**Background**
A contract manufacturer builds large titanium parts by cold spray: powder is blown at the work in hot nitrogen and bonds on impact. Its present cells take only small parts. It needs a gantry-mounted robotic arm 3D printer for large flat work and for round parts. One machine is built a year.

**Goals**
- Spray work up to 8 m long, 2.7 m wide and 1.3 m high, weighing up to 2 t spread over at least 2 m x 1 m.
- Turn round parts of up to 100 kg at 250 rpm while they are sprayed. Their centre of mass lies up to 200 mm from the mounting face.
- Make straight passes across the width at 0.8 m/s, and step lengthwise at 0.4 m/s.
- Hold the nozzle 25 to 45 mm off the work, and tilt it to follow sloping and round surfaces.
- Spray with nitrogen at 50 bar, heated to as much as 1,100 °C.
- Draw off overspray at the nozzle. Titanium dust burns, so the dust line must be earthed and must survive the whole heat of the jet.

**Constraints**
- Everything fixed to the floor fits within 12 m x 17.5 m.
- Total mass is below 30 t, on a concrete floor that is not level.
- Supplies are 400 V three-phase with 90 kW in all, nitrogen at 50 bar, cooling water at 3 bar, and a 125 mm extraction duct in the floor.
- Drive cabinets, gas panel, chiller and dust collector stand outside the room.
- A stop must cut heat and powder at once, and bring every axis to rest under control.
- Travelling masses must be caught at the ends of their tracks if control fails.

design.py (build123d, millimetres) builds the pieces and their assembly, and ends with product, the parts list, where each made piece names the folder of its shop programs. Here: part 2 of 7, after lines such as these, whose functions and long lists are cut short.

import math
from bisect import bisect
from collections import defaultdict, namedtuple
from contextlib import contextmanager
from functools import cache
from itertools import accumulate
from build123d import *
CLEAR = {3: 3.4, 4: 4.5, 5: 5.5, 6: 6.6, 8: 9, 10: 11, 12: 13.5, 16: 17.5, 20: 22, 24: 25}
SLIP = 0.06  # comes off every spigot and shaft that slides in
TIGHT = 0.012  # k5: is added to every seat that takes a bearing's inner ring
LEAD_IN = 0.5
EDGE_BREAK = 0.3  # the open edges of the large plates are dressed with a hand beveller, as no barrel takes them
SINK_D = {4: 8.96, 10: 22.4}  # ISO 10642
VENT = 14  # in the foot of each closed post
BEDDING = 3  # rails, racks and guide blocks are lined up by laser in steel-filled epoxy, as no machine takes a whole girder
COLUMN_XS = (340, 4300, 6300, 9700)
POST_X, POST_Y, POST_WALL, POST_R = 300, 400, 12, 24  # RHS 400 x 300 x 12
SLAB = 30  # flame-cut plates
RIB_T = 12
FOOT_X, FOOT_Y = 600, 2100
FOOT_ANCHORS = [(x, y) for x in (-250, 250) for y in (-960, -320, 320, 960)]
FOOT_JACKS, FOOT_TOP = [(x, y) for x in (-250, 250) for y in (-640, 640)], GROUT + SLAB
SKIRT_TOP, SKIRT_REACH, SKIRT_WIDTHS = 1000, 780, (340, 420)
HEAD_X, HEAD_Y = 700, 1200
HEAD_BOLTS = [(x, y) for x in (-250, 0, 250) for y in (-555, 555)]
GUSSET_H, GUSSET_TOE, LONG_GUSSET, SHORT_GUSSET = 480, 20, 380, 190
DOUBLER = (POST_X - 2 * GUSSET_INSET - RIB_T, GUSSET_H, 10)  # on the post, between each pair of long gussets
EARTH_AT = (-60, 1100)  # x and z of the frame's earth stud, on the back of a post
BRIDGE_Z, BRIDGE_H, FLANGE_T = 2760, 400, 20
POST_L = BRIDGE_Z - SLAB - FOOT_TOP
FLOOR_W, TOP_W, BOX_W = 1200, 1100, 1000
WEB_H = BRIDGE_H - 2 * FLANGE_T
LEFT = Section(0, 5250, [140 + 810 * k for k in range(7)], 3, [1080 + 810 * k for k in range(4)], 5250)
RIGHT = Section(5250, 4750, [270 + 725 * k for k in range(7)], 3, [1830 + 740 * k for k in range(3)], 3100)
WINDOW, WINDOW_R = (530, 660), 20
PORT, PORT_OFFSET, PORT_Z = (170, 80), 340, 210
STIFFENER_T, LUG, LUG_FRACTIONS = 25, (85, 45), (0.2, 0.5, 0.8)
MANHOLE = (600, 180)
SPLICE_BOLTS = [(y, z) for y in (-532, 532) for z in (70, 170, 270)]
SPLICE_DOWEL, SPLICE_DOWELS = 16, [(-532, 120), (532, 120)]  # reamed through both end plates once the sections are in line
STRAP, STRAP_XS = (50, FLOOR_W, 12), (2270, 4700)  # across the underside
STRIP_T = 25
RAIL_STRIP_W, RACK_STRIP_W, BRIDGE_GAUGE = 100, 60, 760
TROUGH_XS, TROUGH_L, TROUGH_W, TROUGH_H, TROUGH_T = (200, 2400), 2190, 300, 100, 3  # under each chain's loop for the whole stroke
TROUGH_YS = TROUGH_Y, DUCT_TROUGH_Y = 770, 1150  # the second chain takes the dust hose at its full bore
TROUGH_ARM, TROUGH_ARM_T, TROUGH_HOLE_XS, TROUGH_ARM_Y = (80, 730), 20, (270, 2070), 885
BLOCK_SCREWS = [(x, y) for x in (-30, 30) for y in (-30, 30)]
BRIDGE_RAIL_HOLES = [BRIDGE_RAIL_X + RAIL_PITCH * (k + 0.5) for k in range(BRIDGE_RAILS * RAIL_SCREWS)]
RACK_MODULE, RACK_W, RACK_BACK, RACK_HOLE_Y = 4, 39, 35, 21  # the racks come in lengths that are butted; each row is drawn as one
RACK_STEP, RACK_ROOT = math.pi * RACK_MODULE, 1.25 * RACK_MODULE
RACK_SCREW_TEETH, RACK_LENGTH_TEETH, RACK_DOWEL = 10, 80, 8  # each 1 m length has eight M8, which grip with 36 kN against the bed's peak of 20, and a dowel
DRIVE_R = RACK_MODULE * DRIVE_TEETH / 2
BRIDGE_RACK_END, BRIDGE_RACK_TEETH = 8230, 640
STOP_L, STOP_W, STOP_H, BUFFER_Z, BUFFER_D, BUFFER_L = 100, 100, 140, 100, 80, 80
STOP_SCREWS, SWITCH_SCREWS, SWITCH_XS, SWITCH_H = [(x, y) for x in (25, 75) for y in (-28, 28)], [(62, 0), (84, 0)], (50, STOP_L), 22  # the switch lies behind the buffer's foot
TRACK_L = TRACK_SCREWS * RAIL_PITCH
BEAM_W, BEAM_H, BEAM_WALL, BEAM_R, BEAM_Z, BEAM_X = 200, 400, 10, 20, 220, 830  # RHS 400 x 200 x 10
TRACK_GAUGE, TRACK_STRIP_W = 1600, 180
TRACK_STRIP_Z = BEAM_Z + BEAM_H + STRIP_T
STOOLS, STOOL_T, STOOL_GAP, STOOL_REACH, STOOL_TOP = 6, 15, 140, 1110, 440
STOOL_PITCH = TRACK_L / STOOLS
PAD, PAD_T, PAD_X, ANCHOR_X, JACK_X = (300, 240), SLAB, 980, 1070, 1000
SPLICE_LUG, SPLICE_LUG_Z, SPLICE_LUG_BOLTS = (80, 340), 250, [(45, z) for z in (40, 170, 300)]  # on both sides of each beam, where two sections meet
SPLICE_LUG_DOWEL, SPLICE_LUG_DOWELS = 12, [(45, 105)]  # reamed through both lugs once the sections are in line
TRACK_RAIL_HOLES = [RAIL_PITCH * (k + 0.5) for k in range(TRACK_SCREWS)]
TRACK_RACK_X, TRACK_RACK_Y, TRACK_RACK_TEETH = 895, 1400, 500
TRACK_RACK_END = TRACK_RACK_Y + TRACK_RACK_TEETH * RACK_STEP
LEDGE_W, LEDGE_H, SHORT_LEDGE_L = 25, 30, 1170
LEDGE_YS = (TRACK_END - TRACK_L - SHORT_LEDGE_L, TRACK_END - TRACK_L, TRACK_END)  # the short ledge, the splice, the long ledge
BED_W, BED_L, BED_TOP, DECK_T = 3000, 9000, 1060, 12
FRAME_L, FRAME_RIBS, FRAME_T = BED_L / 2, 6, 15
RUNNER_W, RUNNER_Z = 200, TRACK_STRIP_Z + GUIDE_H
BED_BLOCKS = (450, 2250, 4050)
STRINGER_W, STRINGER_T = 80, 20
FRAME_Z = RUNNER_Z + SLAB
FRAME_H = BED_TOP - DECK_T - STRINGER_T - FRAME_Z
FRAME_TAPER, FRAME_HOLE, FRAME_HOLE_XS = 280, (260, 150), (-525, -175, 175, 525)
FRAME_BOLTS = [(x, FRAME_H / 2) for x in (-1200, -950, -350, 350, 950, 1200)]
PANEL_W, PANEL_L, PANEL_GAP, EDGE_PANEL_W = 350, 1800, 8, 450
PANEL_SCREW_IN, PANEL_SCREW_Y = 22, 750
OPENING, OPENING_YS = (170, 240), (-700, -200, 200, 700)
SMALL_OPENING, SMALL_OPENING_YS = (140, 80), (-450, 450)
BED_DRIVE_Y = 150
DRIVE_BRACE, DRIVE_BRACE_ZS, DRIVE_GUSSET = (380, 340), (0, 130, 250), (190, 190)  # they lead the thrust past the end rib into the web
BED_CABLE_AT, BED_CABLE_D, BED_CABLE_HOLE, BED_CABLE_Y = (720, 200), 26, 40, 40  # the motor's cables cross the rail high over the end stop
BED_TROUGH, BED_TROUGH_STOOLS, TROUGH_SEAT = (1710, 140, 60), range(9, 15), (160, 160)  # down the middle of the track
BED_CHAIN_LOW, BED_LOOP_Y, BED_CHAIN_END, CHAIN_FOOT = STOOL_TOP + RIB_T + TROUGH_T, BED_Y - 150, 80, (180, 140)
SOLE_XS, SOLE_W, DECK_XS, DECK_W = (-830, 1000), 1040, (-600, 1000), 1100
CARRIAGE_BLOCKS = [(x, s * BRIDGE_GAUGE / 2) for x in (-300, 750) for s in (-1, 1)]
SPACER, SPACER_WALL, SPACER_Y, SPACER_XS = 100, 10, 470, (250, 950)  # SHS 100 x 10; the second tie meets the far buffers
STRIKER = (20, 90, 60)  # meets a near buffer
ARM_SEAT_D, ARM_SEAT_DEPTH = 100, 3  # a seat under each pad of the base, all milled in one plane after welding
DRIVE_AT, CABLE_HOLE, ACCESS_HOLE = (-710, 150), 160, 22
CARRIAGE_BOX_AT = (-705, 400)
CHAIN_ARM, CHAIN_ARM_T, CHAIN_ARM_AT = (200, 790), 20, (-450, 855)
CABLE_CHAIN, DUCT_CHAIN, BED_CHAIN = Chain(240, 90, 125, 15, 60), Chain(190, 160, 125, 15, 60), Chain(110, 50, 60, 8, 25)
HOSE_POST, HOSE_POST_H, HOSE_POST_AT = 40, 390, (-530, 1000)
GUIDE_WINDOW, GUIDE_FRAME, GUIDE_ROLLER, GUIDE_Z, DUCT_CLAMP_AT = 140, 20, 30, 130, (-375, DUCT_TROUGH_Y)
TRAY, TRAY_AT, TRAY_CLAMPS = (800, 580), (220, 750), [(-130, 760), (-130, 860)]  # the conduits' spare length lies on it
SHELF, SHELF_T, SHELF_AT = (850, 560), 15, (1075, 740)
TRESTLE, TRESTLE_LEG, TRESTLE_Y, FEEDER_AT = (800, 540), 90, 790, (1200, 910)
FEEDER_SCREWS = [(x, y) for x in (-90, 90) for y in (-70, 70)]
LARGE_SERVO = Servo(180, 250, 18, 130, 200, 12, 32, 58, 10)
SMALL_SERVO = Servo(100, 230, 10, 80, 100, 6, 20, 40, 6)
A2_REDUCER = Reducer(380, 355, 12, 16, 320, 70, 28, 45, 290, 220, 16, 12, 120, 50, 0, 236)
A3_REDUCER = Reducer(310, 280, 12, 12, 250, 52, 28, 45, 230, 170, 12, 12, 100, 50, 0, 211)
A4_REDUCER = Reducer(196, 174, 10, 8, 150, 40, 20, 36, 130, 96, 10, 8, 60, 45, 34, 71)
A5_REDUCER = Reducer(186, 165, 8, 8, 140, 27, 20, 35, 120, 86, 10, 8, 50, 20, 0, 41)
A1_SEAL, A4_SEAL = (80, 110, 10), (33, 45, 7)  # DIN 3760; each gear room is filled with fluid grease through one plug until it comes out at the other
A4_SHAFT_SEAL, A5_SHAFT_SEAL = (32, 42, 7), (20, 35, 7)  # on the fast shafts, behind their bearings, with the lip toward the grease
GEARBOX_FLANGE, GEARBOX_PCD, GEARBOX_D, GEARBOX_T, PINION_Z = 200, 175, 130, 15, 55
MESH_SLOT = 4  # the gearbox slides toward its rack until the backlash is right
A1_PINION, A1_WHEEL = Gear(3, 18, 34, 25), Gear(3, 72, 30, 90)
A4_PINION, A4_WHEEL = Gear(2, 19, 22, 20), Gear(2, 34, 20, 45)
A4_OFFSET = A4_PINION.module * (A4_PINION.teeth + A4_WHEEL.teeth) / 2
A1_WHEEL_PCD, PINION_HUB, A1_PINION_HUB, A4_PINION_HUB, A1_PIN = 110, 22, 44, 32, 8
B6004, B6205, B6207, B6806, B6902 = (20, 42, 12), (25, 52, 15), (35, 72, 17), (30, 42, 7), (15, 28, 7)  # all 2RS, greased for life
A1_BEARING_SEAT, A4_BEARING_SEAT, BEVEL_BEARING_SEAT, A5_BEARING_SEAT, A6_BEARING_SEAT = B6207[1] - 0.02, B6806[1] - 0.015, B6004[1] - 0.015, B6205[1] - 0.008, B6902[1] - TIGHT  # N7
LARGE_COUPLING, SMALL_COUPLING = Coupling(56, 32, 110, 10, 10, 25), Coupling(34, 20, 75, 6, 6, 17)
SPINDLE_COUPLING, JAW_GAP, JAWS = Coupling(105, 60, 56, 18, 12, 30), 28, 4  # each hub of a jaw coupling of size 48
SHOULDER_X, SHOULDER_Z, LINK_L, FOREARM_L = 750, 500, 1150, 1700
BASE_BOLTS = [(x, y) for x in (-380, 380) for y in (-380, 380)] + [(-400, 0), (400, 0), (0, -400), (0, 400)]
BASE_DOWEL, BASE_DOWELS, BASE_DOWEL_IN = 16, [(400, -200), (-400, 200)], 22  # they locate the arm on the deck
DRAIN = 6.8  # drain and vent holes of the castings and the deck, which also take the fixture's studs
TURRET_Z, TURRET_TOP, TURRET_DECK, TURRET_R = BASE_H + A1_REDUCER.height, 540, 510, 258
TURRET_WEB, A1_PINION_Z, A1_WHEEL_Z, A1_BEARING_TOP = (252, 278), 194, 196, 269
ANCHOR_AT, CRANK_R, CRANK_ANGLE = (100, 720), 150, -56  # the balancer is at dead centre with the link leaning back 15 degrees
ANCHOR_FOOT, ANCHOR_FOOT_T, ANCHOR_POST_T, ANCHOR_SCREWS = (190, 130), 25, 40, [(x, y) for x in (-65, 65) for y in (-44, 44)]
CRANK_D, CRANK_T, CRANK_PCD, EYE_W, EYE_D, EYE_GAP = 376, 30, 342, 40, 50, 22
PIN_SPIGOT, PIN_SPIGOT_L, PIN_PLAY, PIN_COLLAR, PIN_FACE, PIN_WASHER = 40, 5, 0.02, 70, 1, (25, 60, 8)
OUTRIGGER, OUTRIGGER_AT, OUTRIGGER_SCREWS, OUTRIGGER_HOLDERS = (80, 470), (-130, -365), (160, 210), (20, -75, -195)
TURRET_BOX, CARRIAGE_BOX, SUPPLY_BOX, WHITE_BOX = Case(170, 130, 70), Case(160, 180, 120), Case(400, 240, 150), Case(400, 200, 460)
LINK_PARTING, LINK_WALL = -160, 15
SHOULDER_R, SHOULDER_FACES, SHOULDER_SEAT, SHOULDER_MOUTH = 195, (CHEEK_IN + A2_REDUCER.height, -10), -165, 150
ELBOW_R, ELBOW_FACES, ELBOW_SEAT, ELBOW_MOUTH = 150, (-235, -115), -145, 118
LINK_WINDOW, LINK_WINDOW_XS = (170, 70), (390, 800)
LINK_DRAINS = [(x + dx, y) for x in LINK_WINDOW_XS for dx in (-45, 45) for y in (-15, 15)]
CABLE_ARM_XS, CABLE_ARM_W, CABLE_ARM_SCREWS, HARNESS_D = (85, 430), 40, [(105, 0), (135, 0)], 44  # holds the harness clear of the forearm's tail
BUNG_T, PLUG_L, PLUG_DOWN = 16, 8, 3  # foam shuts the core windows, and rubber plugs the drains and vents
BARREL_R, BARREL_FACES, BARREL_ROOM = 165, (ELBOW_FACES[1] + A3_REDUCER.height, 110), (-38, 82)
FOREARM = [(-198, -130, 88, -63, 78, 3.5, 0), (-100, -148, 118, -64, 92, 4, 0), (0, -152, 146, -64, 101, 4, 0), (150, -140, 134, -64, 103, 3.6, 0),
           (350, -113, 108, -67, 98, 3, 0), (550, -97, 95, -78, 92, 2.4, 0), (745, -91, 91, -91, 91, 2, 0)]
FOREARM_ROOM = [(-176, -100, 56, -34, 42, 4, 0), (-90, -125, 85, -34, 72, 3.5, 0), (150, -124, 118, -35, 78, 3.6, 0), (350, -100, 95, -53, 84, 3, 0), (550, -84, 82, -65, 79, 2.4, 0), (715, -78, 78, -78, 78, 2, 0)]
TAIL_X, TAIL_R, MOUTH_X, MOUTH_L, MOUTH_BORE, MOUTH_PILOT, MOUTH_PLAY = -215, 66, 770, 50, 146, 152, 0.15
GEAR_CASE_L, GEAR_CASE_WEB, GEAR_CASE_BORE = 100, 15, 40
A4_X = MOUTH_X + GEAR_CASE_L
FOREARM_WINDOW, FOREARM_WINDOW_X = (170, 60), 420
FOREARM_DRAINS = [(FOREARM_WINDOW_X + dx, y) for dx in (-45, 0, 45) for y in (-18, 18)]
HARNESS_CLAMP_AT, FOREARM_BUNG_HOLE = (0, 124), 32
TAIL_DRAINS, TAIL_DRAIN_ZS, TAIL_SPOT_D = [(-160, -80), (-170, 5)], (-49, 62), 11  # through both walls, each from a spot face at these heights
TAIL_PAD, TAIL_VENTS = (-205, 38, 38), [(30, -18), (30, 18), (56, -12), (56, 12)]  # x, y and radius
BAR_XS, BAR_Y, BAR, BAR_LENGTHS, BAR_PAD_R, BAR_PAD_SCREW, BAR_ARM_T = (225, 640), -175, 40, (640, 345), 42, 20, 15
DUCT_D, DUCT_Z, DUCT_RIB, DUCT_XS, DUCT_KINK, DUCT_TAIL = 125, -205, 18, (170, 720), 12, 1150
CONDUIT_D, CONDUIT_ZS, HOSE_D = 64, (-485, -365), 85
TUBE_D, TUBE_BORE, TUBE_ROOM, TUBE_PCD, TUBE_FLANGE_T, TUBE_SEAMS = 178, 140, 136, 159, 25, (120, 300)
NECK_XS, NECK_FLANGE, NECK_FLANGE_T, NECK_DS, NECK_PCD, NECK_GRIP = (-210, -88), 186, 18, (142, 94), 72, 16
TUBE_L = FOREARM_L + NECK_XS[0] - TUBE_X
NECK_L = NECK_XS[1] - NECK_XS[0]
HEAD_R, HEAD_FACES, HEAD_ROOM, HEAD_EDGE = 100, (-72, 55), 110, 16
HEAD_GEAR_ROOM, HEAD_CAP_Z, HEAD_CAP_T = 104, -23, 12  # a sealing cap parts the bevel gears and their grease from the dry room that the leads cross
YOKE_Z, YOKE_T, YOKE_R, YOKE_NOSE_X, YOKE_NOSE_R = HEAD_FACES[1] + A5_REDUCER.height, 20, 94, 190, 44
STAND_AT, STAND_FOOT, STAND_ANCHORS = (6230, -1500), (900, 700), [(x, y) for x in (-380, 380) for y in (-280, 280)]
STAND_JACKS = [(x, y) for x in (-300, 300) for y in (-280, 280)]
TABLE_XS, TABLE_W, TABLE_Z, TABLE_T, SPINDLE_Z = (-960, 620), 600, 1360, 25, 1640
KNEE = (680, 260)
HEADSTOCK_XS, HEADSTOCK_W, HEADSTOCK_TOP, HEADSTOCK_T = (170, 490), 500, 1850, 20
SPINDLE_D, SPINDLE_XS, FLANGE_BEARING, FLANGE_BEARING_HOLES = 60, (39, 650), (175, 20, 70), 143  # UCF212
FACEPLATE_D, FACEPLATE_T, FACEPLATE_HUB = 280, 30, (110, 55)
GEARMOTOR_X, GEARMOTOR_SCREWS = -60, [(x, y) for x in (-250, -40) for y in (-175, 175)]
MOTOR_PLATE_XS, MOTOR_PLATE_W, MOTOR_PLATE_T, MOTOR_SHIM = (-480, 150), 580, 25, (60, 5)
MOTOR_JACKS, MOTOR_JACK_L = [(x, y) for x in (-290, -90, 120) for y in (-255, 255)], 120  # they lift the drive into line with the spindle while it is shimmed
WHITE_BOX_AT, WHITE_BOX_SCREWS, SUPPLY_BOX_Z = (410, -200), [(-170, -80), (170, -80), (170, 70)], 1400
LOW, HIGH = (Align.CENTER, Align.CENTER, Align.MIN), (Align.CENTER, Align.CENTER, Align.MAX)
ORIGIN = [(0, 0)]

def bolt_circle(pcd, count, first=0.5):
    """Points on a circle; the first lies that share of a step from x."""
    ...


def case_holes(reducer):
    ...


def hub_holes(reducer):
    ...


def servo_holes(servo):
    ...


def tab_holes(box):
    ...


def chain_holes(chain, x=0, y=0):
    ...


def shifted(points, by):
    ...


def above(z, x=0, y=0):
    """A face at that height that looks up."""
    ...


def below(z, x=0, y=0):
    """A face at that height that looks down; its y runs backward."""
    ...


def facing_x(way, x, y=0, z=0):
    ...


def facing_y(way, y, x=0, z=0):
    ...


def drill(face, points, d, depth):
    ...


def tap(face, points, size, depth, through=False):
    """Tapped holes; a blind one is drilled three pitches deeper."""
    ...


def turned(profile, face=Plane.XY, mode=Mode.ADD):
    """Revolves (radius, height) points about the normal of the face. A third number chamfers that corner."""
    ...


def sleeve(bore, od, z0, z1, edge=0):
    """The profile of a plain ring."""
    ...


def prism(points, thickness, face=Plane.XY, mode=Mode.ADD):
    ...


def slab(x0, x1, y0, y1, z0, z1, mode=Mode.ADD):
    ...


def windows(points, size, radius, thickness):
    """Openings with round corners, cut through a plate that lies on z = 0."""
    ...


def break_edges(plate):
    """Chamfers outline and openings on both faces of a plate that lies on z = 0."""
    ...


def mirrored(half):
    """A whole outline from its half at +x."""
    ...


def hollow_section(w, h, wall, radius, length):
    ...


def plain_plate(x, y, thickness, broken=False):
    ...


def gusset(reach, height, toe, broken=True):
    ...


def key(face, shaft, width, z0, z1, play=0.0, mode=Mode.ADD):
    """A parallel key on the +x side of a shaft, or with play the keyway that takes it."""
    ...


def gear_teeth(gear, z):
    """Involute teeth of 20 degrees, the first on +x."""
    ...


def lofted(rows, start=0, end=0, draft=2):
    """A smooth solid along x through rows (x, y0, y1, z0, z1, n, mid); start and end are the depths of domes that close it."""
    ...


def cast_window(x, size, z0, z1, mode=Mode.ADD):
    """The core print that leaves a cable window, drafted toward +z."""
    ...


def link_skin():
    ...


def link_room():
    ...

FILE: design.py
def make_link_arm():
    (s0, s1), e1 = SHOULDER_FACES, ELBOW_FACES[1]
    with BuildPart() as link:
        add(link_skin())
        add(link_room(), mode=Mode.SUBTRACT)
        drill(below(s0), ORIGIN, A2_REDUCER.spigot, SHOULDER_SEAT - s0)
        drill(below(s0), hub_holes(A2_REDUCER), CLEAR[16], SHOULDER_SEAT - s0)
        tap(above(s1), CRANK_SCREWS, 12, 24)
        drill(above(e1, LINK_L), ORIGIN, A3_REDUCER.spigot, e1 - ELBOW_SEAT)
        drill(above(e1, LINK_L), hub_holes(A3_REDUCER), CLEAR[12], e1 - ELBOW_SEAT)
        drill(above(LINK_PARTING), LINK_DRAINS, DRAIN, LINK_PARTING - ELBOW_FACES[0])
    return link.part


TAIL_FACE, MOUTH_FACE = facing_x(-1, TAIL_X, -A4_OFFSET), facing_x(1, MOUTH_X)


@cache
def forearm_skin():
    z0, z1 = BARREL_FACES
    with BuildPart() as forearm:
        add(lofted(FOREARM, start=60))
        turned([(0, z0), (BARREL_R - 3, z0), (BARREL_R, 0), (BARREL_R - 4, z1 - 16), (BARREL_R - 14, z1 - 4), (134, z1 - 3), (132, z1), (0, z1)])
        turned([(0, 0), (TAIL_R, 0), (TAIL_R - 6, -75), (0, -75)], TAIL_FACE)
        turned([(0, 0), (A4_REDUCER.od / 2, 0), (A4_REDUCER.od / 2, 12 - MOUTH_L), (86, -MOUTH_L - 10), (0, -MOUTH_L - 10)], MOUTH_FACE)
        turned([(0, 0), (TAIL_PAD[2], 0), (TAIL_PAD[2] + 6, -50), (0, -50)], facing_x(-1, *TAIL_PAD[:2]))
        for x in BAR_XS:
            turned([(0, 60), (BAR_PAD_R + 4, 60), (BAR_PAD_R, z1), (0, z1)], above(0, x))
    return forearm.part


@cache
def forearm_room():
    z0, z1 = BARREL_ROOM
    with BuildPart() as room:
        add(lofted(FOREARM_ROOM, start=20))
        turned([(0, z0), (134, z0), (144, z0 + 10), (146, 0), (142, z1 - 10), (132, z1), (0, z1)])
        turned([(0, 0), (MOUTH_BORE / 2, 0), (MOUTH_BORE / 2, -80), (0, -80)], MOUTH_FACE)
        turned([(0, 0), (32, 0), (32, -75), (0, -75)], TAIL_FACE)
        turned([(0, z0 + 1), (A3_REDUCER.pilot / 2 - 4, z0 + 1), (A3_REDUCER.pilot / 2 - 5, BARREL_FACES[0]), (0, BARREL_FACES[0])])
        cast_window(FOREARM_WINDOW_X, FOREARM_WINDOW, 30, BARREL_FACES[1])
    return room.part


def make_forearm():
    z0, z1 = BARREL_FACES
    with BuildPart() as forearm:
        add(forearm_skin())
        add(forearm_room(), mode=Mode.SUBTRACT)
        drill(below(z0), ORIGIN, A3_REDUCER.pilot, BARREL_ROOM[0] - z0 + 6)
        tap(below(z0), case_holes(A3_REDUCER), 12, 22)
        drill(above(z1), ORIGIN, LARGE_SERVO.pilot, z1 - BARREL_ROOM[1])
        tap(above(z1), servo_holes(LARGE_SERVO), 12, z1 - BARREL_ROOM[1], True)
        tap(above(z1), [(x + s * BAR_PAD_SCREW, 0) for x in BAR_XS for s in (-1, 1)], 8, 16)
        tap(above(z1), [HARNESS_CLAMP_AT], 12, 18)
        drill(TAIL_FACE, ORIGIN, SMALL_SERVO.pilot, 6)
        tap(TAIL_FACE, servo_holes(SMALL_SERVO), 6, 14)
        drill(MOUTH_FACE, ORIGIN, MOUTH_PILOT, 10)
        tap(MOUTH_FACE, case_holes(A4_REDUCER), 10, 24)
        drill(above(0), FOREARM_DRAINS, DRAIN, -z0 + 20)
        for low, high in ((z0, TAIL_DRAIN_ZS[0]), (TAIL_DRAIN_ZS[1], z1)):
            drill(above(high), TAIL_DRAINS, TAIL_SPOT_D, high - low)
        drill(above(z1), TAIL_DRAINS, DRAIN, z1 - z0)
        drill(facing_x(-1, TAIL_PAD[0]), TAIL_VENTS, DRAIN, 70)
    return forearm.part


# ================================================================ columns
def make_column_foot():
    with BuildPart() as foot:
        Box(FOOT_X, FOOT_Y, SLAB, align=LOW)
        break_edges(foot)
        drill(above(SLAB), FOOT_ANCHORS, CLEAR[24], SLAB)
        tap(above(SLAB), FOOT_JACKS, 20, SLAB, True)
        drill(above(SLAB), ORIGIN, VENT, SLAB)
    return foot.part


def make_column_post():
    with BuildPart() as post:
        add(hollow_section(POST_X, POST_Y, POST_WALL, POST_R, POST_L))
        tap(facing_y(1, POST_Y / 2, 0, SUPPLY_BOX_Z - FOOT_TOP), [(y, x) for x, y in tab_holes(SUPPLY_BOX)], 6, POST_WALL, True)  # for the supply box
        tap(facing_y(1, POST_Y / 2, EARTH_AT[0], EARTH_AT[1] - FOOT_TOP), ORIGIN, 8, POST_WALL, True)
    return post.part


def make_column_head():
    with BuildPart() as head:
        Box(HEAD_X, HEAD_Y, SLAB, align=LOW)
        break_edges(head)
        drill(above(SLAB), HEAD_BOLTS, CLEAR[20], SLAB)
    return head.part


def make_skirt_side():
    with BuildPart() as side:
        prism(mirrored([(POST_Y / 2 + SKIRT_REACH, 0), (POST_Y / 2, SKIRT_TOP - FOOT_TOP)]), RIB_T)
        break_edges(side)
    return side.part


def make_skirt_slope():
    with BuildPart() as slope:
        prism(mirrored([(SKIRT_WIDTHS[1] / 2, 0), (SKIRT_WIDTHS[0] / 2, math.hypot(SKIRT_REACH, SKIRT_TOP - FOOT_TOP))]), RIB_T)
        break_edges(slope)
    return slope.part


def make_long_gusset():
    return gusset(LONG_GUSSET, GUSSET_H, GUSSET_TOE)


def make_short_gusset():
    return gusset(SHORT_GUSSET, GUSSET_H, GUSSET_TOE)


def make_doubler():
    return plain_plate(*DOUBLER, broken=True)


# ================================================================ bridge
def within(part, xs):
    """Those of the places along the bridge that fall on this section, from its own start."""
    return [x - part.start for x in xs if part.start < x < part.start + part.length]


def column_bolt_xs(part):
    return within(part, sorted({column + x for column in COLUMN_XS for x, y in HEAD_BOLTS}))


def lug_xs(part):
    xs = [a + (b - a) * share for a, b in zip(part.ribs, part.ribs[1:]) for share in LUG_FRACTIONS]
    return [x for x in xs if all(abs(x - bolt) > 30 for bolt in column_bolt_xs(part))]


def bottom_flange(part):
    with BuildPart() as flange:
        slab(0, part.length, -FLOOR_W / 2, FLOOR_W / 2, 0, FLANGE_T)
        windows([(x, 0) for x in part.windows], WINDOW, WINDOW_R, FLANGE_T)
        break_edges(flange)
        tap(above(FLANGE_T), [(x, y) for x in column_bolt_xs(part) for y in {y for _, y in HEAD_BOLTS}], 20, FLANGE_T, True)
    return flange.part


def bridge_web(part):
    with BuildPart() as web:
        slab(FLANGE_T, part.length - FLANGE_T, 0, WEB_H, 0, RIB_T)
        windows([(part.ribs[part.port_rib] + s * PORT_OFFSET, PORT_Z) for s in (-1, 1)], PORT, 8, RIB_T)
        break_edges(web)
    return web.part


def top_flange(part):
    with BuildPart() as flange:
        slab(0, part.length, -TOP_W / 2, TOP_W / 2, 0, FLANGE_T)
        break_edges(flange)
    return flange.part


def rack_screws(teeth):
    """Places along a rack, from its own start."""
    return [k * RACK_STEP for k in range(RACK_SCREW_TEETH // 2, teeth, RACK_SCREW_TEETH)]


def rack_dowels(teeth):
    """One in the middle of each length."""
    return [(k + min(k + RACK_LENGTH_TEETH, teeth)) / 2 * RACK_STEP for k in range(0, teeth, RACK_LENGTH_TEETH)]


def strip(length, width, size, taps, dowels=()):
    """The seat of a rail or rack; its holes are given from its near end."""
    with BuildPart() as bar:
        Box(length, width, STRIP_T, align=LOW)
        tap(above(STRIP_T, -length / 2), taps, size, STRIP_T, True)
        if dowels:
            drill(above(STRIP_T, -length / 2), dowels, RACK_DOWEL, STRIP_T)
    return bar.part


def rail_strip(part):
    stop = [(x if part is LEFT else part.length - x, y) for x, y in STOP_SCREWS]
    return strip(part.length, RAIL_STRIP_W, 12, [(x, 0) for x in within(part, BRIDGE_RAIL_HOLES)] + stop)


def under_bridge_rack(part, places):
    return [(x, RACK_HOLE_Y - RACK_STRIP_W / 2) for x in within(part, [BRIDGE_RACK_END - along for along in places(BRIDGE_RACK_TEETH)])]


def rack_strip(part):
    return strip(part.rack_strip, RACK_STRIP_W, 8, under_bridge_rack(part, rack_screws), under_bridge_rack(part, rack_dowels))


def make_left_bottom_flange():
    return bottom_flange(LEFT)


def make_right_bottom_flange():
    return bottom_flange(RIGHT)


def make_left_web():
    return bridge_web(LEFT)


def make_right_web():
    return bridge_web(RIGHT)


def make_left_top_flange():
    return top_flange(LEFT)


def make_right_top_flange():
    return top_flange(RIGHT)


def make_left_rail_strip():
    return rail_strip(LEFT)


def make_right_rail_strip():
    return rail_strip(RIGHT)


def make_left_rack_strip():
    return rack_strip(LEFT)


def make_right_rack_strip():
    return rack_strip(RIGHT)


def make_bridge_end():
    with BuildPart() as end:
        prism(mirrored([(FLOOR_W / 2, 0), (TOP_W / 2, WEB_H)]), FLANGE_T)
        break_edges(end)
        drill(above(FLANGE_T), SPLICE_BOLTS, CLEAR[16], FLANGE_T)
        drill(above(FLANGE_T), SPLICE_DOWELS, SPLICE_DOWEL, FLANGE_T)
    return end.part


def make_diaphragm():
    with BuildPart() as wall:
        slab(RIB_T - BOX_W / 2, BOX_W / 2 - RIB_T, 0, WEB_H, 0, RIB_T)
        windows([(0, WEB_H / 2)], MANHOLE, 60, RIB_T)
        break_edges(wall)
    return wall.part


def make_stiffener():
    return plain_plate(STIFFENER_T, (TOP_W - BOX_W) / 2, WEB_H)


def make_lug():
    return gusset(*LUG, 10, broken=False)


def make_strap():
    return plain_plate(*STRAP)


def make_trough_arm():
    with BuildPart() as arm:
        Box(*TROUGH_ARM, TROUGH_ARM_T, align=LOW)
        break_edges(arm)
        tap(above(TROUGH_ARM_T), [p for y in TROUGH_YS for p in chain_holes(CABLE_CHAIN, 0, y - TROUGH_ARM_Y)], 8, TROUGH_ARM_T, True)
    return arm.part


def trough(length, width, height, holes, broken):
    with BuildPart() as channel:
        with BuildSketch(Plane.YZ):
            with Locations((0, height)):
                RectangleRounded(width, 2 * height, 2 * TROUGH_T + 1)
                RectangleRounded(width - 2 * TROUGH_T, 2 * height - 2 * TROUGH_T, TROUGH_T + 1, mode=Mode.SUBTRACT)
                Rectangle(width, height, align=(Align.CENTER, Align.MIN), mode=Mode.SUBTRACT)
        extrude(amount=length)
        if broken:
            chamfer(channel.edges().filter_by(Axis.X).group_by(Axis.Z)[-1], EDGE_BREAK)
        drill(above(TROUGH_T), holes, CLEAR[8], TROUGH_T)
    return channel.part


def make_trough(broken=True):
    return trough(TROUGH_L, TROUGH_W, TROUGH_H, [p for x in TROUGH_HOLE_XS for p in chain_holes(CABLE_CHAIN, x)], broken)


def make_end_stop():
    with BuildPart() as stop:
        slab(0, STOP_L, -STOP_W / 2, STOP_W / 2, 0, STOP_H)
        drill(above(STOP_H), STOP_SCREWS, CLEAR[12], STOP_H)
        tap(above(STOP_H), SWITCH_SCREWS, 5, 12)
        tap(facing_x(1, STOP_L, 0, BUFFER_Z), ORIGIN, 12, 24)
    return stop.part


# ================================================================ floor track
def make_track_beam():
    return hollow_section(BEAM_W, BEAM_H, BEAM_WALL, BEAM_R, TRACK_L)


def make_stool_plate():
    inner, outer, seat = BEAM_X - BEAM_W / 2 - 0.3, BEAM_X + BEAM_W / 2 + 0.3, BEAM_Z - FOOT_TOP
    with BuildPart() as stool:
        prism(mirrored([(inner + 30, 120), (PAD_X - PAD[0] / 2 + 20, 0), (STOOL_REACH, 0), (STOOL_REACH, 40), (outer + 20, seat + 60), (outer, seat + 60), (outer, seat), (inner, seat), (inner, STOOL_TOP - FOOT_TOP)]), STOOL_T)
        break_edges(stool)
    return stool.part


def make_track_pad():
    with BuildPart() as pad:
        Box(*PAD, PAD_T, align=LOW)
        break_edges(pad)
        drill(above(PAD_T), [(ANCHOR_X - PAD_X, 0)], CLEAR[24], PAD_T)
        tap(above(PAD_T), [(JACK_X - PAD_X, 0)], 20, PAD_T, True)
    return pad.part


def make_splice_lug():
    with BuildPart() as lug:
        slab(0, SPLICE_LUG[0], 0, SPLICE_LUG[1], 0, FLANGE_T)
        break_edges(lug)
        drill(above(FLANGE_T), SPLICE_LUG_BOLTS, CLEAR[16], FLANGE_T)
        drill(above(FLANGE_T), SPLICE_LUG_DOWELS, SPLICE_LUG_DOWEL, FLANGE_T)
    return lug.part


def make_trough_seat():
    with BuildPart() as seat:
        Box(*TROUGH_SEAT, RIB_T, align=LOW)
        tap(above(RIB_T), chain_holes(BED_CHAIN), 8, RIB_T, True)
    return seat.part


def make_bed_trough(broken=True):
    return trough(*BED_TROUGH, [x for s in (-1, 1) for x in chain_holes(BED_CHAIN, (BED_TROUGH[0] + s * STOOL_PITCH) / 2)], broken)


def make_track_end():
    with BuildPart() as end:
        slab(-BEAM_X - BEAM_W / 2, BEAM_X + BEAM_W / 2, 0, BEAM_H, 0, FLANGE_T)
        break_edges(end)
    return end.part


def make_track_strip():
    line = TRACK_GAUGE / 2 - BEAM_X
    stops = [(at, line + y) for x, y in STOP_SCREWS for at in (x, TRACK_L - x)]
    return strip(TRACK_L, TRACK_STRIP_W, 12, [(x, line) for x in TRACK_RAIL_HOLES] + stops)


LEDGE_FACE = facing_y(1, 0, 0, BEDDING + RACK_BACK - RACK_HOLE_Y)


def beside_track_rack(y0, y1, places):
    return [(y - y0, 0) for along in places(TRACK_RACK_TEETH) if y0 < (y := TRACK_RACK_END - along) < y1]


def ledge(y0, y1):
    with BuildPart() as bar:
        slab(0, y1 - y0, -LEDGE_W, 0, 0, LEDGE_H)
        tap(LEDGE_FACE, beside_track_rack(y0, y1, rack_screws), 8, LEDGE_W, True)
        drill(LEDGE_FACE, beside_track_rack(y0, y1, rack_dowels), RACK_DOWEL, LEDGE_W)
    return bar.part


def make_short_rack_ledge():
    return ledge(*LEDGE_YS[:2])


def make_rack_ledge():
    return ledge(*LEDGE_YS[1:])


# ================================================================ bed
FRAME_RIB_YS = [FRAME_T / 2 + k * (FRAME_L - FRAME_T) / (FRAME_RIBS - 1) for k in range(FRAME_RIBS)]
FRAME_SLOT = FRAME_T + 0.3
PANEL_YS = [PANEL_L * (k + 0.5) for k in range(BED_L // PANEL_L)]
INNER_SCREWS = [(s * (PANEL_W / 2 - PANEL_SCREW_IN), t * PANEL_SCREW_Y) for s in (-1, 1) for t in (-1, 1)]
EDGE_SCREWS = [(x, t * PANEL_SCREW_Y) for x in (PANEL_SCREW_IN - PANEL_W / 2, EDGE_PANEL_W - PANEL_W / 2 - STRINGER_W / 2 - PANEL_SCREW_IN) for t in (-1, 1)]
BED_DRIVE_Z = TRACK_STRIP_Z + BEDDING + RACK_BACK + DRIVE_R
BED_CABLE_WAY = (BED_CABLE_Y - BED_DRIVE_Y, FRAME_Z + BED_CABLE_AT[1] - BED_DRIVE_Z)


def make_runner():
    with BuildPart() as runner:
        slab(-RUNNER_W / 2, RUNNER_W / 2, 0, FRAME_L, 0, SLAB)
        drill(above(SLAB), [p for y in BED_BLOCKS for p in shifted(BLOCK_SCREWS, (0, y))], CLEAR[10], SLAB)
    return runner.part


def make_bed_web():
    with BuildPart() as web:
        slab(0, FRAME_L, 0, FRAME_H, 0, FRAME_T)
        for x in FRAME_RIB_YS:
            slab(x - FRAME_SLOT / 2, x + FRAME_SLOT / 2, FRAME_H / 2, FRAME_H, 0, FRAME_T, Mode.SUBTRACT)
        break_edges(web)
    return web.part


def make_bed_rib():
    with BuildPart() as rib:
        prism(mirrored([(BED_W / 2 - FRAME_TAPER, 0), (BED_W / 2, FRAME_H - 20), (BED_W / 2, FRAME_H)]), FRAME_T)
        windows([(x, FRAME_H / 2) for x in FRAME_HOLE_XS], FRAME_HOLE, 40, FRAME_T)
        for x in (-TRACK_GAUGE / 2, TRACK_GAUGE / 2):
            slab(x - FRAME_SLOT / 2, x + FRAME_SLOT / 2, 0, FRAME_H / 2, 0, FRAME_T, Mode.SUBTRACT)
        break_edges(rib)
        drill(above(FRAME_T), FRAME_BOLTS, CLEAR[16], FRAME_T)
        tap(above(FRAME_T), [BED_CABLE_AT], 12, FRAME_T, True)
    return rib.part


def make_stringer():
    ys = [y + t * PANEL_SCREW_Y for y in PANEL_YS for t in (-1, 1)]
    with BuildPart() as stringer:
        slab(-STRINGER_W / 2, STRINGER_W / 2, 0, FRAME_L, 0, STRINGER_T)
        tap(above(STRINGER_T), [(s * PANEL_SCREW_IN, y) for y in ys if y < FRAME_L for s in (-1, 1)], 10, STRINGER_T, True)
    return stringer.part

def deck_panel(outer_edge, screws, small):
    with BuildPart() as panel:
        slab((PANEL_GAP - PANEL_W) / 2, outer_edge, (PANEL_GAP - PANEL_L) / 2, (PANEL_L - PANEL_GAP) / 2, 0, DECK_T)
        windows([(0, y) for y in OPENING_YS], OPENING, 6, DECK_T)
        if small:
            windows([(0, y) for y in SMALL_OPENING_YS], SMALL_OPENING, 6, DECK_T)
        break_edges(panel)
        with Locations(above(DECK_T)), Locations(*screws):
            CounterSinkHole(CLEAR[10] / 2, SINK_D[10] / 2, DECK_T, 90)
    return panel.part


def make_deck_panel():
    return deck_panel((PANEL_W - PANEL_GAP) / 2, INNER_SCREWS, True)


def make_edge_panel():
    return deck_panel(EDGE_PANEL_W - PANEL_W / 2, EDGE_SCREWS, False)


def gearbox_seat(at):
    drill(above(SLAB), [at], GEARBOX_D + MESH_SLOT + 2, SLAB)
    tap(above(SLAB), shifted(bolt_circle(GEARBOX_PCD, 4, 0), at), 10, SLAB, True)


def make_bed_drive_plate():
    with BuildPart() as plate:
        prism([(-BED_DRIVE_Y, -115), (115, -115), (115, 115), (40 - BED_DRIVE_Y, 280), (-BED_DRIVE_Y, 280)], SLAB)
        break_edges(plate)
        gearbox_seat((0, 0))
        drill(above(SLAB), [BED_CABLE_WAY], BED_CABLE_HOLE, SLAB)
    return plate.part


def make_drive_brace():
    return gusset(*DRIVE_BRACE, GUSSET_TOE)


def make_drive_gusset():
    return gusset(*DRIVE_GUSSET, GUSSET_TOE, broken=False)


def make_chain_foot():
    with BuildPart() as foot:
        slab(BED_CHAIN_END + 60 - CHAIN_FOOT[0], BED_CHAIN_END + 60, -CHAIN_FOOT[1] / 2, CHAIN_FOOT[1] / 2, 0, SLAB)
        tap(above(SLAB), chain_holes(BED_CHAIN, BED_CHAIN_END), 8, SLAB, True)
    return foot.part


# ================================================================ carriage
CARRIAGE_SCREWS = [p for block in CARRIAGE_BLOCKS for p in shifted(BLOCK_SCREWS, block)]
DECK_DRAINS = [(x, y) for x in (-500, -150, 150, 500) for y in (-250, 250)]


def make_carriage_sole():
    (x0, x1), y = SOLE_XS, SOLE_W / 2
    with BuildPart() as sole:
        prism([(x0, 90 - y), (DECK_XS[0], -y), (x1, -y), (x1, y), (x0, y)], SLAB)
        break_edges(sole)
        drill(above(SLAB), CARRIAGE_SCREWS, CLEAR[10], SLAB)
        gearbox_seat(DRIVE_AT)
        tap(above(SLAB), shifted(tab_holes(CARRIAGE_BOX), CARRIAGE_BOX_AT), 6, 14)
    return sole.part


def make_carriage_side():
    return hollow_section(SPACER, SPACER, SPACER_WALL, 2 * SPACER_WALL, DECK_XS[1] - DECK_XS[0])


def make_carriage_tie():
    return hollow_section(SPACER, SPACER, SPACER_WALL, 2 * SPACER_WALL, 2 * SPACER_Y - SPACER)


def make_carriage_deck():
    with BuildPart() as deck:
        slab(*DECK_XS, -DECK_W / 2, DECK_W / 2, 0, SLAB)
        break_edges(deck)
        drill(above(SLAB), ORIGIN, CABLE_HOLE, SLAB)
        drill(above(SLAB), CARRIAGE_SCREWS, ACCESS_HOLE, SLAB)
        drill(above(SLAB), BASE_BOLTS, ARM_SEAT_D, ARM_SEAT_DEPTH)
        tap(above(SLAB), BASE_BOLTS, 24, SLAB, True)
        drill(above(SLAB), BASE_DOWELS, BASE_DOWEL, SLAB)
        drill(above(SLAB), DECK_DRAINS, DRAIN, SLAB)
    return deck.part


def make_chain_arm():
    with BuildPart() as arm:
        Box(*CHAIN_ARM, CHAIN_ARM_T, align=LOW)
        break_edges(arm)
        tap(above(CHAIN_ARM_T), [p for y in TROUGH_YS for p in chain_holes(CABLE_CHAIN, 0, y - CHAIN_ARM_AT[1])], 8, CHAIN_ARM_T, True)
        tap(above(CHAIN_ARM_T), [(DUCT_CLAMP_AT[0] - CHAIN_ARM_AT[0], DUCT_CLAMP_AT[1] - CHAIN_ARM_AT[1])], 12, CHAIN_ARM_T, True)
    return arm.part


def make_hose_tray():
    with BuildPart() as tray:
        Box(*TRAY, RIB_T, align=LOW)
        break_edges(tray)
        tap(above(RIB_T), shifted(TRAY_CLAMPS, (-TRAY_AT[0], -TRAY_AT[1])), 12, RIB_T, True)
    return tray.part


def make_striker():
    return plain_plate(STRIKER[2], STRIKER[1], STRIKER[0])


def make_hose_post():
    with BuildPart() as post:
        Box(HOSE_POST, HOSE_POST, HOSE_POST_H, align=LOW)
        tap(above(HOSE_POST_H), ORIGIN, 12, 22)
    return post.part


def make_feeder_shelf():
    with BuildPart() as shelf:
        Box(*SHELF, SHELF_T, align=LOW)
        break_edges(shelf)
        tap(above(SHELF_T), shifted(FEEDER_SCREWS, (FEEDER_AT[0] - SHELF_AT[0], FEEDER_AT[1] - SHELF_AT[1])), 8, SHELF_T, True)
    return shelf.part


def make_trestle():
    half, high = TRESTLE[0] / 2, TRESTLE[1]
    with BuildPart() as trestle:
        prism(mirrored([(0, high - 1.5 * TRESTLE_LEG), (half - 1.4 * TRESTLE_LEG, 0), (half, 0), (TRESTLE_LEG / 2, high)]), FLANGE_T)
        break_edges(trestle)
    return trestle.part


# ================================================================ spindle unit
BEARING_BOLTS = [(i * FLANGE_BEARING_HOLES / 2, j * FLANGE_BEARING_HOLES / 2) for i in (-1, 1) for j in (-1, 1)]
TABLE_TOP = TABLE_Z + TABLE_T
HEADSTOCK_H = HEADSTOCK_TOP - TABLE_TOP
MOTOR_PLATE_TOP = TABLE_TOP + MOTOR_SHIM[1] + MOTOR_PLATE_T
FACEPLATE = [(SPINDLE_D / 2, 0, LEAD_IN), (FACEPLATE_HUB[0] / 2, 0, 1), (FACEPLATE_HUB[0] / 2, FACEPLATE_HUB[1]), (FACEPLATE_D / 2, FACEPLATE_HUB[1], 1),
             (FACEPLATE_D / 2, FACEPLATE_HUB[1] + FACEPLATE_T, 1), (SPINDLE_D / 2, FACEPLATE_HUB[1] + FACEPLATE_T, LEAD_IN)]
FACEPLATE_X = SPINDLE_XS[1] - FACEPLATE_T - FACEPLATE_HUB[1]
SPINDLE_COUPLING_X = SPINDLE_XS[0] + SPINDLE_COUPLING.length


def make_stand_foot():
    with BuildPart() as foot:
        Box(*STAND_FOOT, SLAB, align=LOW)
        break_edges(foot)
        drill(above(SLAB), STAND_ANCHORS, CLEAR[24], SLAB)
        tap(above(SLAB), STAND_JACKS, 20, SLAB, True)
        drill(above(SLAB), ORIGIN, VENT, SLAB)
    return foot.part


def make_stand_post():
    return hollow_section(POST_X, POST_Y, POST_WALL, POST_R, TABLE_Z - FOOT_TOP)


def make_knee():
    return gusset(*KNEE, GUSSET_TOE)


def make_spindle_table():
    with BuildPart() as table:
        slab(*TABLE_XS, -TABLE_W / 2, TABLE_W / 2, 0, TABLE_T)
        break_edges(table)
        tap(above(TABLE_T), shifted(GEARMOTOR_SCREWS, (GEARMOTOR_X, 0)), 16, TABLE_T, True)
        drill(above(TABLE_T), shifted(WHITE_BOX_SCREWS, WHITE_BOX_AT), CLEAR[8], TABLE_T)
    return table.part


def make_motor_plate():
    with BuildPart() as plate:
        slab(*MOTOR_PLATE_XS, -MOTOR_PLATE_W / 2, MOTOR_PLATE_W / 2, 0, MOTOR_PLATE_T)
        break_edges(plate)
        drill(above(MOTOR_PLATE_T, GEARMOTOR_X), GEARMOTOR_SCREWS, CLEAR[20], MOTOR_PLATE_T)
        tap(above(MOTOR_PLATE_T), MOTOR_JACKS, 20, MOTOR_PLATE_T, True)
    return plate.part


def make_headstock_end():
    axis = above(HEADSTOCK_T, 0, SPINDLE_Z - TABLE_TOP)
    with BuildPart() as end:
        slab(-HEADSTOCK_W / 2, HEADSTOCK_W / 2, 0, HEADSTOCK_H, 0, HEADSTOCK_T)
        break_edges(end)
        drill(axis, ORIGIN, SPINDLE_D + 10, HEADSTOCK_T)
        tap(axis, BEARING_BOLTS, 16, HEADSTOCK_T, True)
    return end.part


def make_headstock_side():
    with BuildPart() as side:
        slab(HEADSTOCK_XS[0] + HEADSTOCK_T, HEADSTOCK_XS[1] - HEADSTOCK_T, 0, HEADSTOCK_H, 0, RIB_T)
        break_edges(side)
    return side.part


def make_headstock_lid():
    return plain_plate(HEADSTOCK_XS[1] - HEADSTOCK_XS[0], HEADSTOCK_W, RIB_T, broken=True)


def make_spindle():
    return pinned_shaft(SPINDLE_D, SPINDLE_XS[1] - SPINDLE_XS[0], SPINDLE_COUPLING.pin, (SPINDLE_COUPLING_X - SPINDLE_COUPLING.pin_z - SPINDLE_XS[0], FACEPLATE_X + FACEPLATE_HUB[1] / 2 - SPINDLE_XS[0]))


def make_faceplate():
    with BuildPart() as plate:
        turned(FACEPLATE)
        cross_hole(SPINDLE_COUPLING.pin, FACEPLATE_HUB[1] / 2)
        tap(above(FACEPLATE_HUB[1] + FACEPLATE_T), bolt_circle(FACEPLATE_D - 60, 8), 12, FACEPLATE_T, True)
    return plate.part


# ================================================================ gears, shafts and couplings
def cross_hole(d, z, reach=70):
    drill(facing_y(1, reach, 0, z), ORIGIN, d, 2 * reach)


def pinned_shaft(d, length, pin, zs):
    """Ground bar with cross holes."""
    with BuildPart() as shaft:
        Cylinder(d / 2, length, align=LOW)
        for z in zs:
            cross_hole(pin, z)
    return shaft.part


def coupling_profile(size):
    return sleeve(size.bore, size.od, 0, size.length, LEAD_IN)


def coupling(size):
    """A sleeve that is pinned to the driven shaft and takes the motor's keyed one."""
    with BuildPart() as muff:
        turned(coupling_profile(size))
        key(Plane.XY, size.bore, size.key, 0, size.length, 0.1, Mode.SUBTRACT)
        cross_hole(size.pin, size.pin_z)
    return muff.part


def make_large_coupling():
    return coupling(LARGE_COUPLING)


def make_small_coupling():
    return coupling(SMALL_COUPLING)


def gear_blank(gear, hub=0):
    tip, bore = gear.module * (gear.teeth + 2) / 2, gear.bore / 2
    if not hub:
        return [(bore, 0, LEAD_IN), (tip, 0), (tip, gear.width), (bore, gear.width, LEAD_IN)]
    return [(bore, 0, LEAD_IN), (tip, 0), (tip, gear.width), (hub / 2, gear.width), (hub / 2, gear.width + PINION_HUB, LEAD_IN), (bore, gear.width + PINION_HUB, LEAD_IN)]


def spur_gear(gear, hub=0, pin=0):
    with BuildPart() as wheel:
        gear_teeth(gear, 0)
        if hub:
            turned([(0, gear.width), (hub / 2, gear.width), (hub / 2, gear.width + PINION_HUB, LEAD_IN), (0, gear.width + PINION_HUB)])
            cross_hole(pin, gear.width + PINION_HUB / 2)
        top, bore = gear.width + (PINION_HUB if hub else 0), gear.bore / 2
        turned([(0, 0), (bore + LEAD_IN, 0), (bore, LEAD_IN), (bore, top - LEAD_IN), (bore + LEAD_IN, top), (0, top)], mode=Mode.SUBTRACT)
    return wheel.part


def make_a1_pinion():
    return spur_gear(A1_PINION, A1_PINION_HUB, A1_PIN)


def make_a1_wheel():
    with BuildPart() as wheel:
        add(spur_gear(A1_WHEEL))
        drill(above(A1_WHEEL.width), bolt_circle(A1_WHEEL_PCD, 6), CLEAR[8], A1_WHEEL.width)
    return wheel.part


def make_a4_pinion():
    return spur_gear(A4_PINION, A4_PINION_HUB, SMALL_COUPLING.pin)


def make_a4_wheel():
    with BuildPart() as wheel:
        add(spur_gear(A4_WHEEL))
        key(Plane.XY, A4_WHEEL.bore, 6, 0, A4_WHEEL.width, 0.1, Mode.SUBTRACT)
    return wheel.part


A1_COUPLING_Z = TURRET_TOP - 8 - LARGE_COUPLING.length
A1_SHAFT_ZS = [z - A1_PINION_Z for z in (A1_PINION_Z + A1_PINION.width + PINION_HUB, A1_BEARING_TOP, A1_COUPLING_Z, TURRET_TOP - LARGE_SERVO.shaft_l - 4)]
A1_SHAFT = [(0, 0), ((A1_PINION.bore - 0.03) / 2, 0, LEAD_IN), ((A1_PINION.bore - 0.03) / 2, A1_SHAFT_ZS[0]), ((B6207[0] + TIGHT) / 2, A1_SHAFT_ZS[0], LEAD_IN), ((B6207[0] + TIGHT) / 2, A1_SHAFT_ZS[1]), (21, A1_SHAFT_ZS[1]),
            (21, A1_SHAFT_ZS[2]), ((LARGE_COUPLING.bore - 0.03) / 2, A1_SHAFT_ZS[2]), ((LARGE_COUPLING.bore - 0.03) / 2, A1_SHAFT_ZS[3], LEAD_IN), (0, A1_SHAFT_ZS[3])]
A4_PINION_X, A4_COUPLING_X = A4_X - A4_REDUCER.depth - 1, TAIL_X + 7 + SMALL_COUPLING.length
A4_SHAFT_D, A4_SHAFT_L = A4_SHAFT_SEAL[0], A4_PINION_X - (TAIL_X + SMALL_SERVO.shaft_l + 6)
A4_SHAFT_ZS = (A4_PINION.width + PINION_HUB, A4_PINION_X - A4_COUPLING_X)
A4_LAND, A4_LAND_L = A4_SHAFT_D - 0.1, 16  # hardened and plunge ground for the seal's lip
A4_SHAFT_END = A4_PINION.bore - 0.03


def a4_shaft_profile(stock=0):
    """Stout between its ends, so that it whirls at 3900 rpm, above the 3200 at which it runs. Its bearing sits between that shoulder and the pinion; a cone at the far one leads the seal on."""
    (z0, z1), end, seat, body, edge = A4_SHAFT_ZS, A4_SHAFT_END / 2 + stock, (B6806[0] + TIGHT) / 2 + stock, A4_SHAFT_D / 2, LEAD_IN + stock
    shoulder = z0 + B6806[2]
    land = [(body, shoulder)] if stock else [(A4_LAND / 2, shoulder), (A4_LAND / 2, shoulder + A4_LAND_L), (body, shoulder + A4_LAND_L)]
    return [(0, 0), (end, 0, edge), (end, z0), (seat, z0, edge), (seat, shoulder), *land, (body, z1 - 4), (body - 1.5, z1), (end, z1), (end, A4_SHAFT_L, edge), (0, A4_SHAFT_L)]


def make_a1_shaft():
    with BuildPart() as shaft:
        turned(A1_SHAFT)
        cross_hole(A1_PIN, A1_PINION.width + PINION_HUB / 2)
        cross_hole(LARGE_COUPLING.pin, A1_SHAFT_ZS[2] + LARGE_COUPLING.pin_z)
    return shaft.part


def make_a4_shaft():
    with BuildPart() as shaft:
        turned(a4_shaft_profile())
        cross_hole(SMALL_COUPLING.pin, A4_PINION.width + PINION_HUB / 2)
        cross_hole(SMALL_COUPLING.pin, A4_SHAFT_ZS[1] + SMALL_COUPLING.pin_z)
    return shaft.part


# ================================================================ balancer mounts and hose brackets
CRANK_AT = (CRANK_R * math.cos(math.radians(CRANK_ANGLE)), CRANK_R * math.sin(math.radians(CRANK_ANGLE)))
PIN_SHOULDER = PIN_FACE + EYE_GAP - 0.5
PIN_L, PIN_RECESS = PIN_SHOULDER + EYE_W + 1, PIN_SPIGOT_L + 0.5
CRANK_SCREWS = bolt_circle(CRANK_PCD, 8, CRANK_ANGLE / 45 + 0.5)  # the pin stands between two of them
BALANCER_PIN = [(CLEAR[24] / 2, -PIN_SPIGOT_L), ((PIN_SPIGOT - PIN_PLAY) / 2, -PIN_SPIGOT_L, LEAD_IN), ((PIN_SPIGOT - PIN_PLAY) / 2, 0), (PIN_COLLAR / 2, 0, LEAD_IN), (PIN_COLLAR / 2, PIN_SHOULDER, 1),
                ((EYE_D - SLIP) / 2, PIN_SHOULDER), ((EYE_D - SLIP) / 2, PIN_L, 1), (CLEAR[24] / 2, PIN_L)]
ANCHOR_EYE = (0, ANCHOR_AT[1] - TURRET_TOP - ANCHOR_FOOT_T)


def pin_seat(at, thickness):
    drill(above(thickness), [at], PIN_COLLAR + 2, PIN_FACE)
    drill(above(thickness - PIN_FACE), [at], PIN_SPIGOT, PIN_RECESS)
    tap(above(thickness), [at], 24, thickness, True)


def make_crank_disc():
    with BuildPart() as disc:
        Cylinder(CRANK_D / 2, CRANK_T, align=LOW)
        break_edges(disc)
        drill(above(CRANK_T), CRANK_SCREWS, CLEAR[12], CRANK_T)
        pin_seat(CRANK_AT, CRANK_T)
        tap(above(CRANK_T), CABLE_ARM_SCREWS, 8, CRANK_T, True)
    return disc.part


def make_cable_arm():
    with BuildPart() as arm:
        slab(*CABLE_ARM_XS, -CABLE_ARM_W / 2, CABLE_ARM_W / 2, 0, RIB_T)
        break_edges(arm)
        drill(above(RIB_T), CABLE_ARM_SCREWS, CLEAR[8], RIB_T)
        tap(above(RIB_T), [(CABLE_ARM_XS[1] - 20, 0)], 12, RIB_T, True)
    return arm.part


def bung(size):
    """Cut to the window's size at its root, so that the draft squeezes it."""
    with BuildPart() as block:
        with BuildSketch():
            SlotOverall(*size)
        extrude(amount=BUNG_T)
    return block.part


def make_link_bung():
    return bung(LINK_WINDOW)


def make_forearm_bung():
    with BuildPart() as block:
        add(bung(FOREARM_WINDOW))
        drill(above(BUNG_T), ORIGIN, FOREARM_BUNG_HOLE, BUNG_T)
    return block.part


def make_balancer_pin():
    with BuildPart() as pin:
        turned(BALANCER_PIN)
    return pin.part


def make_anchor_foot():
    with BuildPart() as foot:
        Box(*ANCHOR_FOOT, ANCHOR_FOOT_T, align=LOW)
        drill(above(ANCHOR_FOOT_T), ANCHOR_SCREWS, CLEAR[16], ANCHOR_FOOT_T)
    return foot.part


def make_anchor_post():
    high = ANCHOR_EYE[1]
    with BuildPart() as post:
        prism(mirrored([(ANCHOR_FOOT[0] / 2 - 20, 0), (45, high + 20), (20, high + 45)]), ANCHOR_POST_T)
        pin_seat(ANCHOR_EYE, ANCHOR_POST_T)
    return post.part


def make_outrigger():
    with BuildPart() as bar:
        Box(*OUTRIGGER, FLANGE_T, align=LOW)
        break_edges(bar)
        drill(above(FLANGE_T), [(0, y) for y in OUTRIGGER_SCREWS], CLEAR[10], FLANGE_T)
        tap(above(FLANGE_T), [(0, y) for y in OUTRIGGER_HOLDERS], 12, FLANGE_T, True)
    return bar.part


BAR_PAD_SCREWS, BAR_END_SCREWS = [(-BAR_PAD_SCREW, 0), (BAR_PAD_SCREW, 0)], [(-10, 0), (10, 0)]


def make_bar_arm():
    with BuildPart() as arm:
        prism(mirrored([(BAR / 2 + 2, BAR_Y - BAR / 2), (BAR_PAD_R - 4, -20), (BAR_PAD_R - 4, 20)]), BAR_ARM_T)
        drill(above(BAR_ARM_T), BAR_PAD_SCREWS + shifted(BAR_END_SCREWS, (0, BAR_Y)), CLEAR[8], BAR_ARM_T)
    return arm.part


def hose_bar(length, holder_zs):
    top = BARREL_FACES[1]
    with BuildPart() as bar:
        slab(-BAR / 2, BAR / 2, -BAR / 2, BAR / 2, top - length, top)
        tap(above(top), BAR_END_SCREWS, 8, 22)
        for z in holder_zs:
            tap(facing_y(1, BAR / 2, 0, z), ORIGIN, 12, BAR, True)
    return bar.part


def make_upper_bar():
    return hose_bar(BAR_LENGTHS[0], (DUCT_Z, *CONDUIT_ZS))


def make_lower_bar():
    return hose_bar(BAR_LENGTHS[1], (DUCT_Z,))


# ================================================================ wrist: turned pieces have their axis along z
GEAR_CASE = [(GEAR_CASE_BORE / 2, -8, 1), ((MOUTH_PILOT - MOUTH_PLAY) / 2, -8, 1), ((MOUTH_PILOT - MOUTH_PLAY) / 2, 0), (A4_REDUCER.od / 2, 0, 1), (A4_REDUCER.od / 2, GEAR_CASE_L, 1),
             (A4_REDUCER.pilot / 2, GEAR_CASE_L, 1), (A4_REDUCER.pilot / 2, GEAR_CASE_WEB), (A4_SEAL[1] / 2, GEAR_CASE_WEB, LEAD_IN),
             (A4_SEAL[1] / 2, GEAR_CASE_WEB - A4_SEAL[2]), (GEAR_CASE_BORE / 2, GEAR_CASE_WEB - A4_SEAL[2])]
A4_SEAL_FLOOR = GEAR_CASE_WEB - B6806[2] - 4
KEEPER_XS, KEEPER_W, KEEPER_T, KEEPER_SCREWS = (-9, 27), 72, 3, [(7, -29), (7, 29)]  # about the A4 shaft
TUBE_FLANGE = [(A4_REDUCER.spigot / 2, 0, LEAD_IN), (TUBE_D / 2, 0, 1), (TUBE_D / 2, TUBE_FLANGE_T), ((TUBE_BORE - SLIP) / 2, TUBE_FLANGE_T), ((TUBE_BORE - SLIP) / 2, TUBE_FLANGE_T + 4, LEAD_IN), (A4_REDUCER.spigot / 2, TUBE_FLANGE_T + 4, LEAD_IN)]
TUBE = [(TUBE_BORE / 2, 0, LEAD_IN), (TUBE_D / 2, 0, 1), (TUBE_D / 2, TUBE_L, 1), (TUBE_BORE / 2, TUBE_L, LEAD_IN), (TUBE_BORE / 2, TUBE_L - 18), (TUBE_ROOM / 2, TUBE_L - 18), (TUBE_ROOM / 2, 6), (TUBE_BORE / 2, 6)]
NECK_SHOULDER = NECK_L - 20
NECK_SEAL_FLOOR = NECK_SHOULDER - A5_SHAFT_SEAL[2] - 2
NECK = [(SMALL_SERVO.pilot / 2, -4, LEAD_IN), ((TUBE_BORE - SLIP) / 2, -4, LEAD_IN), ((TUBE_BORE - SLIP) / 2, 0), (NECK_FLANGE / 2, 0, 1), (NECK_FLANGE / 2, NECK_FLANGE_T, 2), (NECK_DS[0] / 2, NECK_FLANGE_T),
        (NECK_DS[1] / 2, NECK_L - 8), (NECK_DS[1] / 2, NECK_L), (BEVEL_BEARING_SEAT / 2, NECK_L, LEAD_IN), (BEVEL_BEARING_SEAT / 2, NECK_SHOULDER), (A5_SHAFT_SEAL[1] / 2, NECK_SHOULDER, LEAD_IN),
        (A5_SHAFT_SEAL[1] / 2, NECK_SEAL_FLOOR), (13, NECK_SEAL_FLOOR), (13, NECK_SEAL_FLOOR - 6), (19, NECK_SEAL_FLOOR - 6), (19, 0), (SMALL_SERVO.pilot / 2, 0)]
NECK_SCREWS, NECK_DOWELS = bolt_circle(NECK_PCD, 6), bolt_circle(NECK_PCD, 2, 1 / 3)
HEAD = [(HEAD_ROOM / 2, HEAD_FACES[0], LEAD_IN), (HEAD_R, HEAD_FACES[0], HEAD_EDGE), (HEAD_R, HEAD_FACES[1], 4), (A5_REDUCER.pilot / 2, HEAD_FACES[1], LEAD_IN),
        (A5_REDUCER.pilot / 2, HEAD_FACES[1] - A5_REDUCER.depth - 0.5), (HEAD_GEAR_ROOM / 2, HEAD_FACES[1] - A5_REDUCER.depth - 0.5), (HEAD_GEAR_ROOM / 2, HEAD_CAP_Z), (HEAD_ROOM / 2, HEAD_CAP_Z)]
TRUNNION_SEAT = YOKE_Z + HEAD_FACES[0]
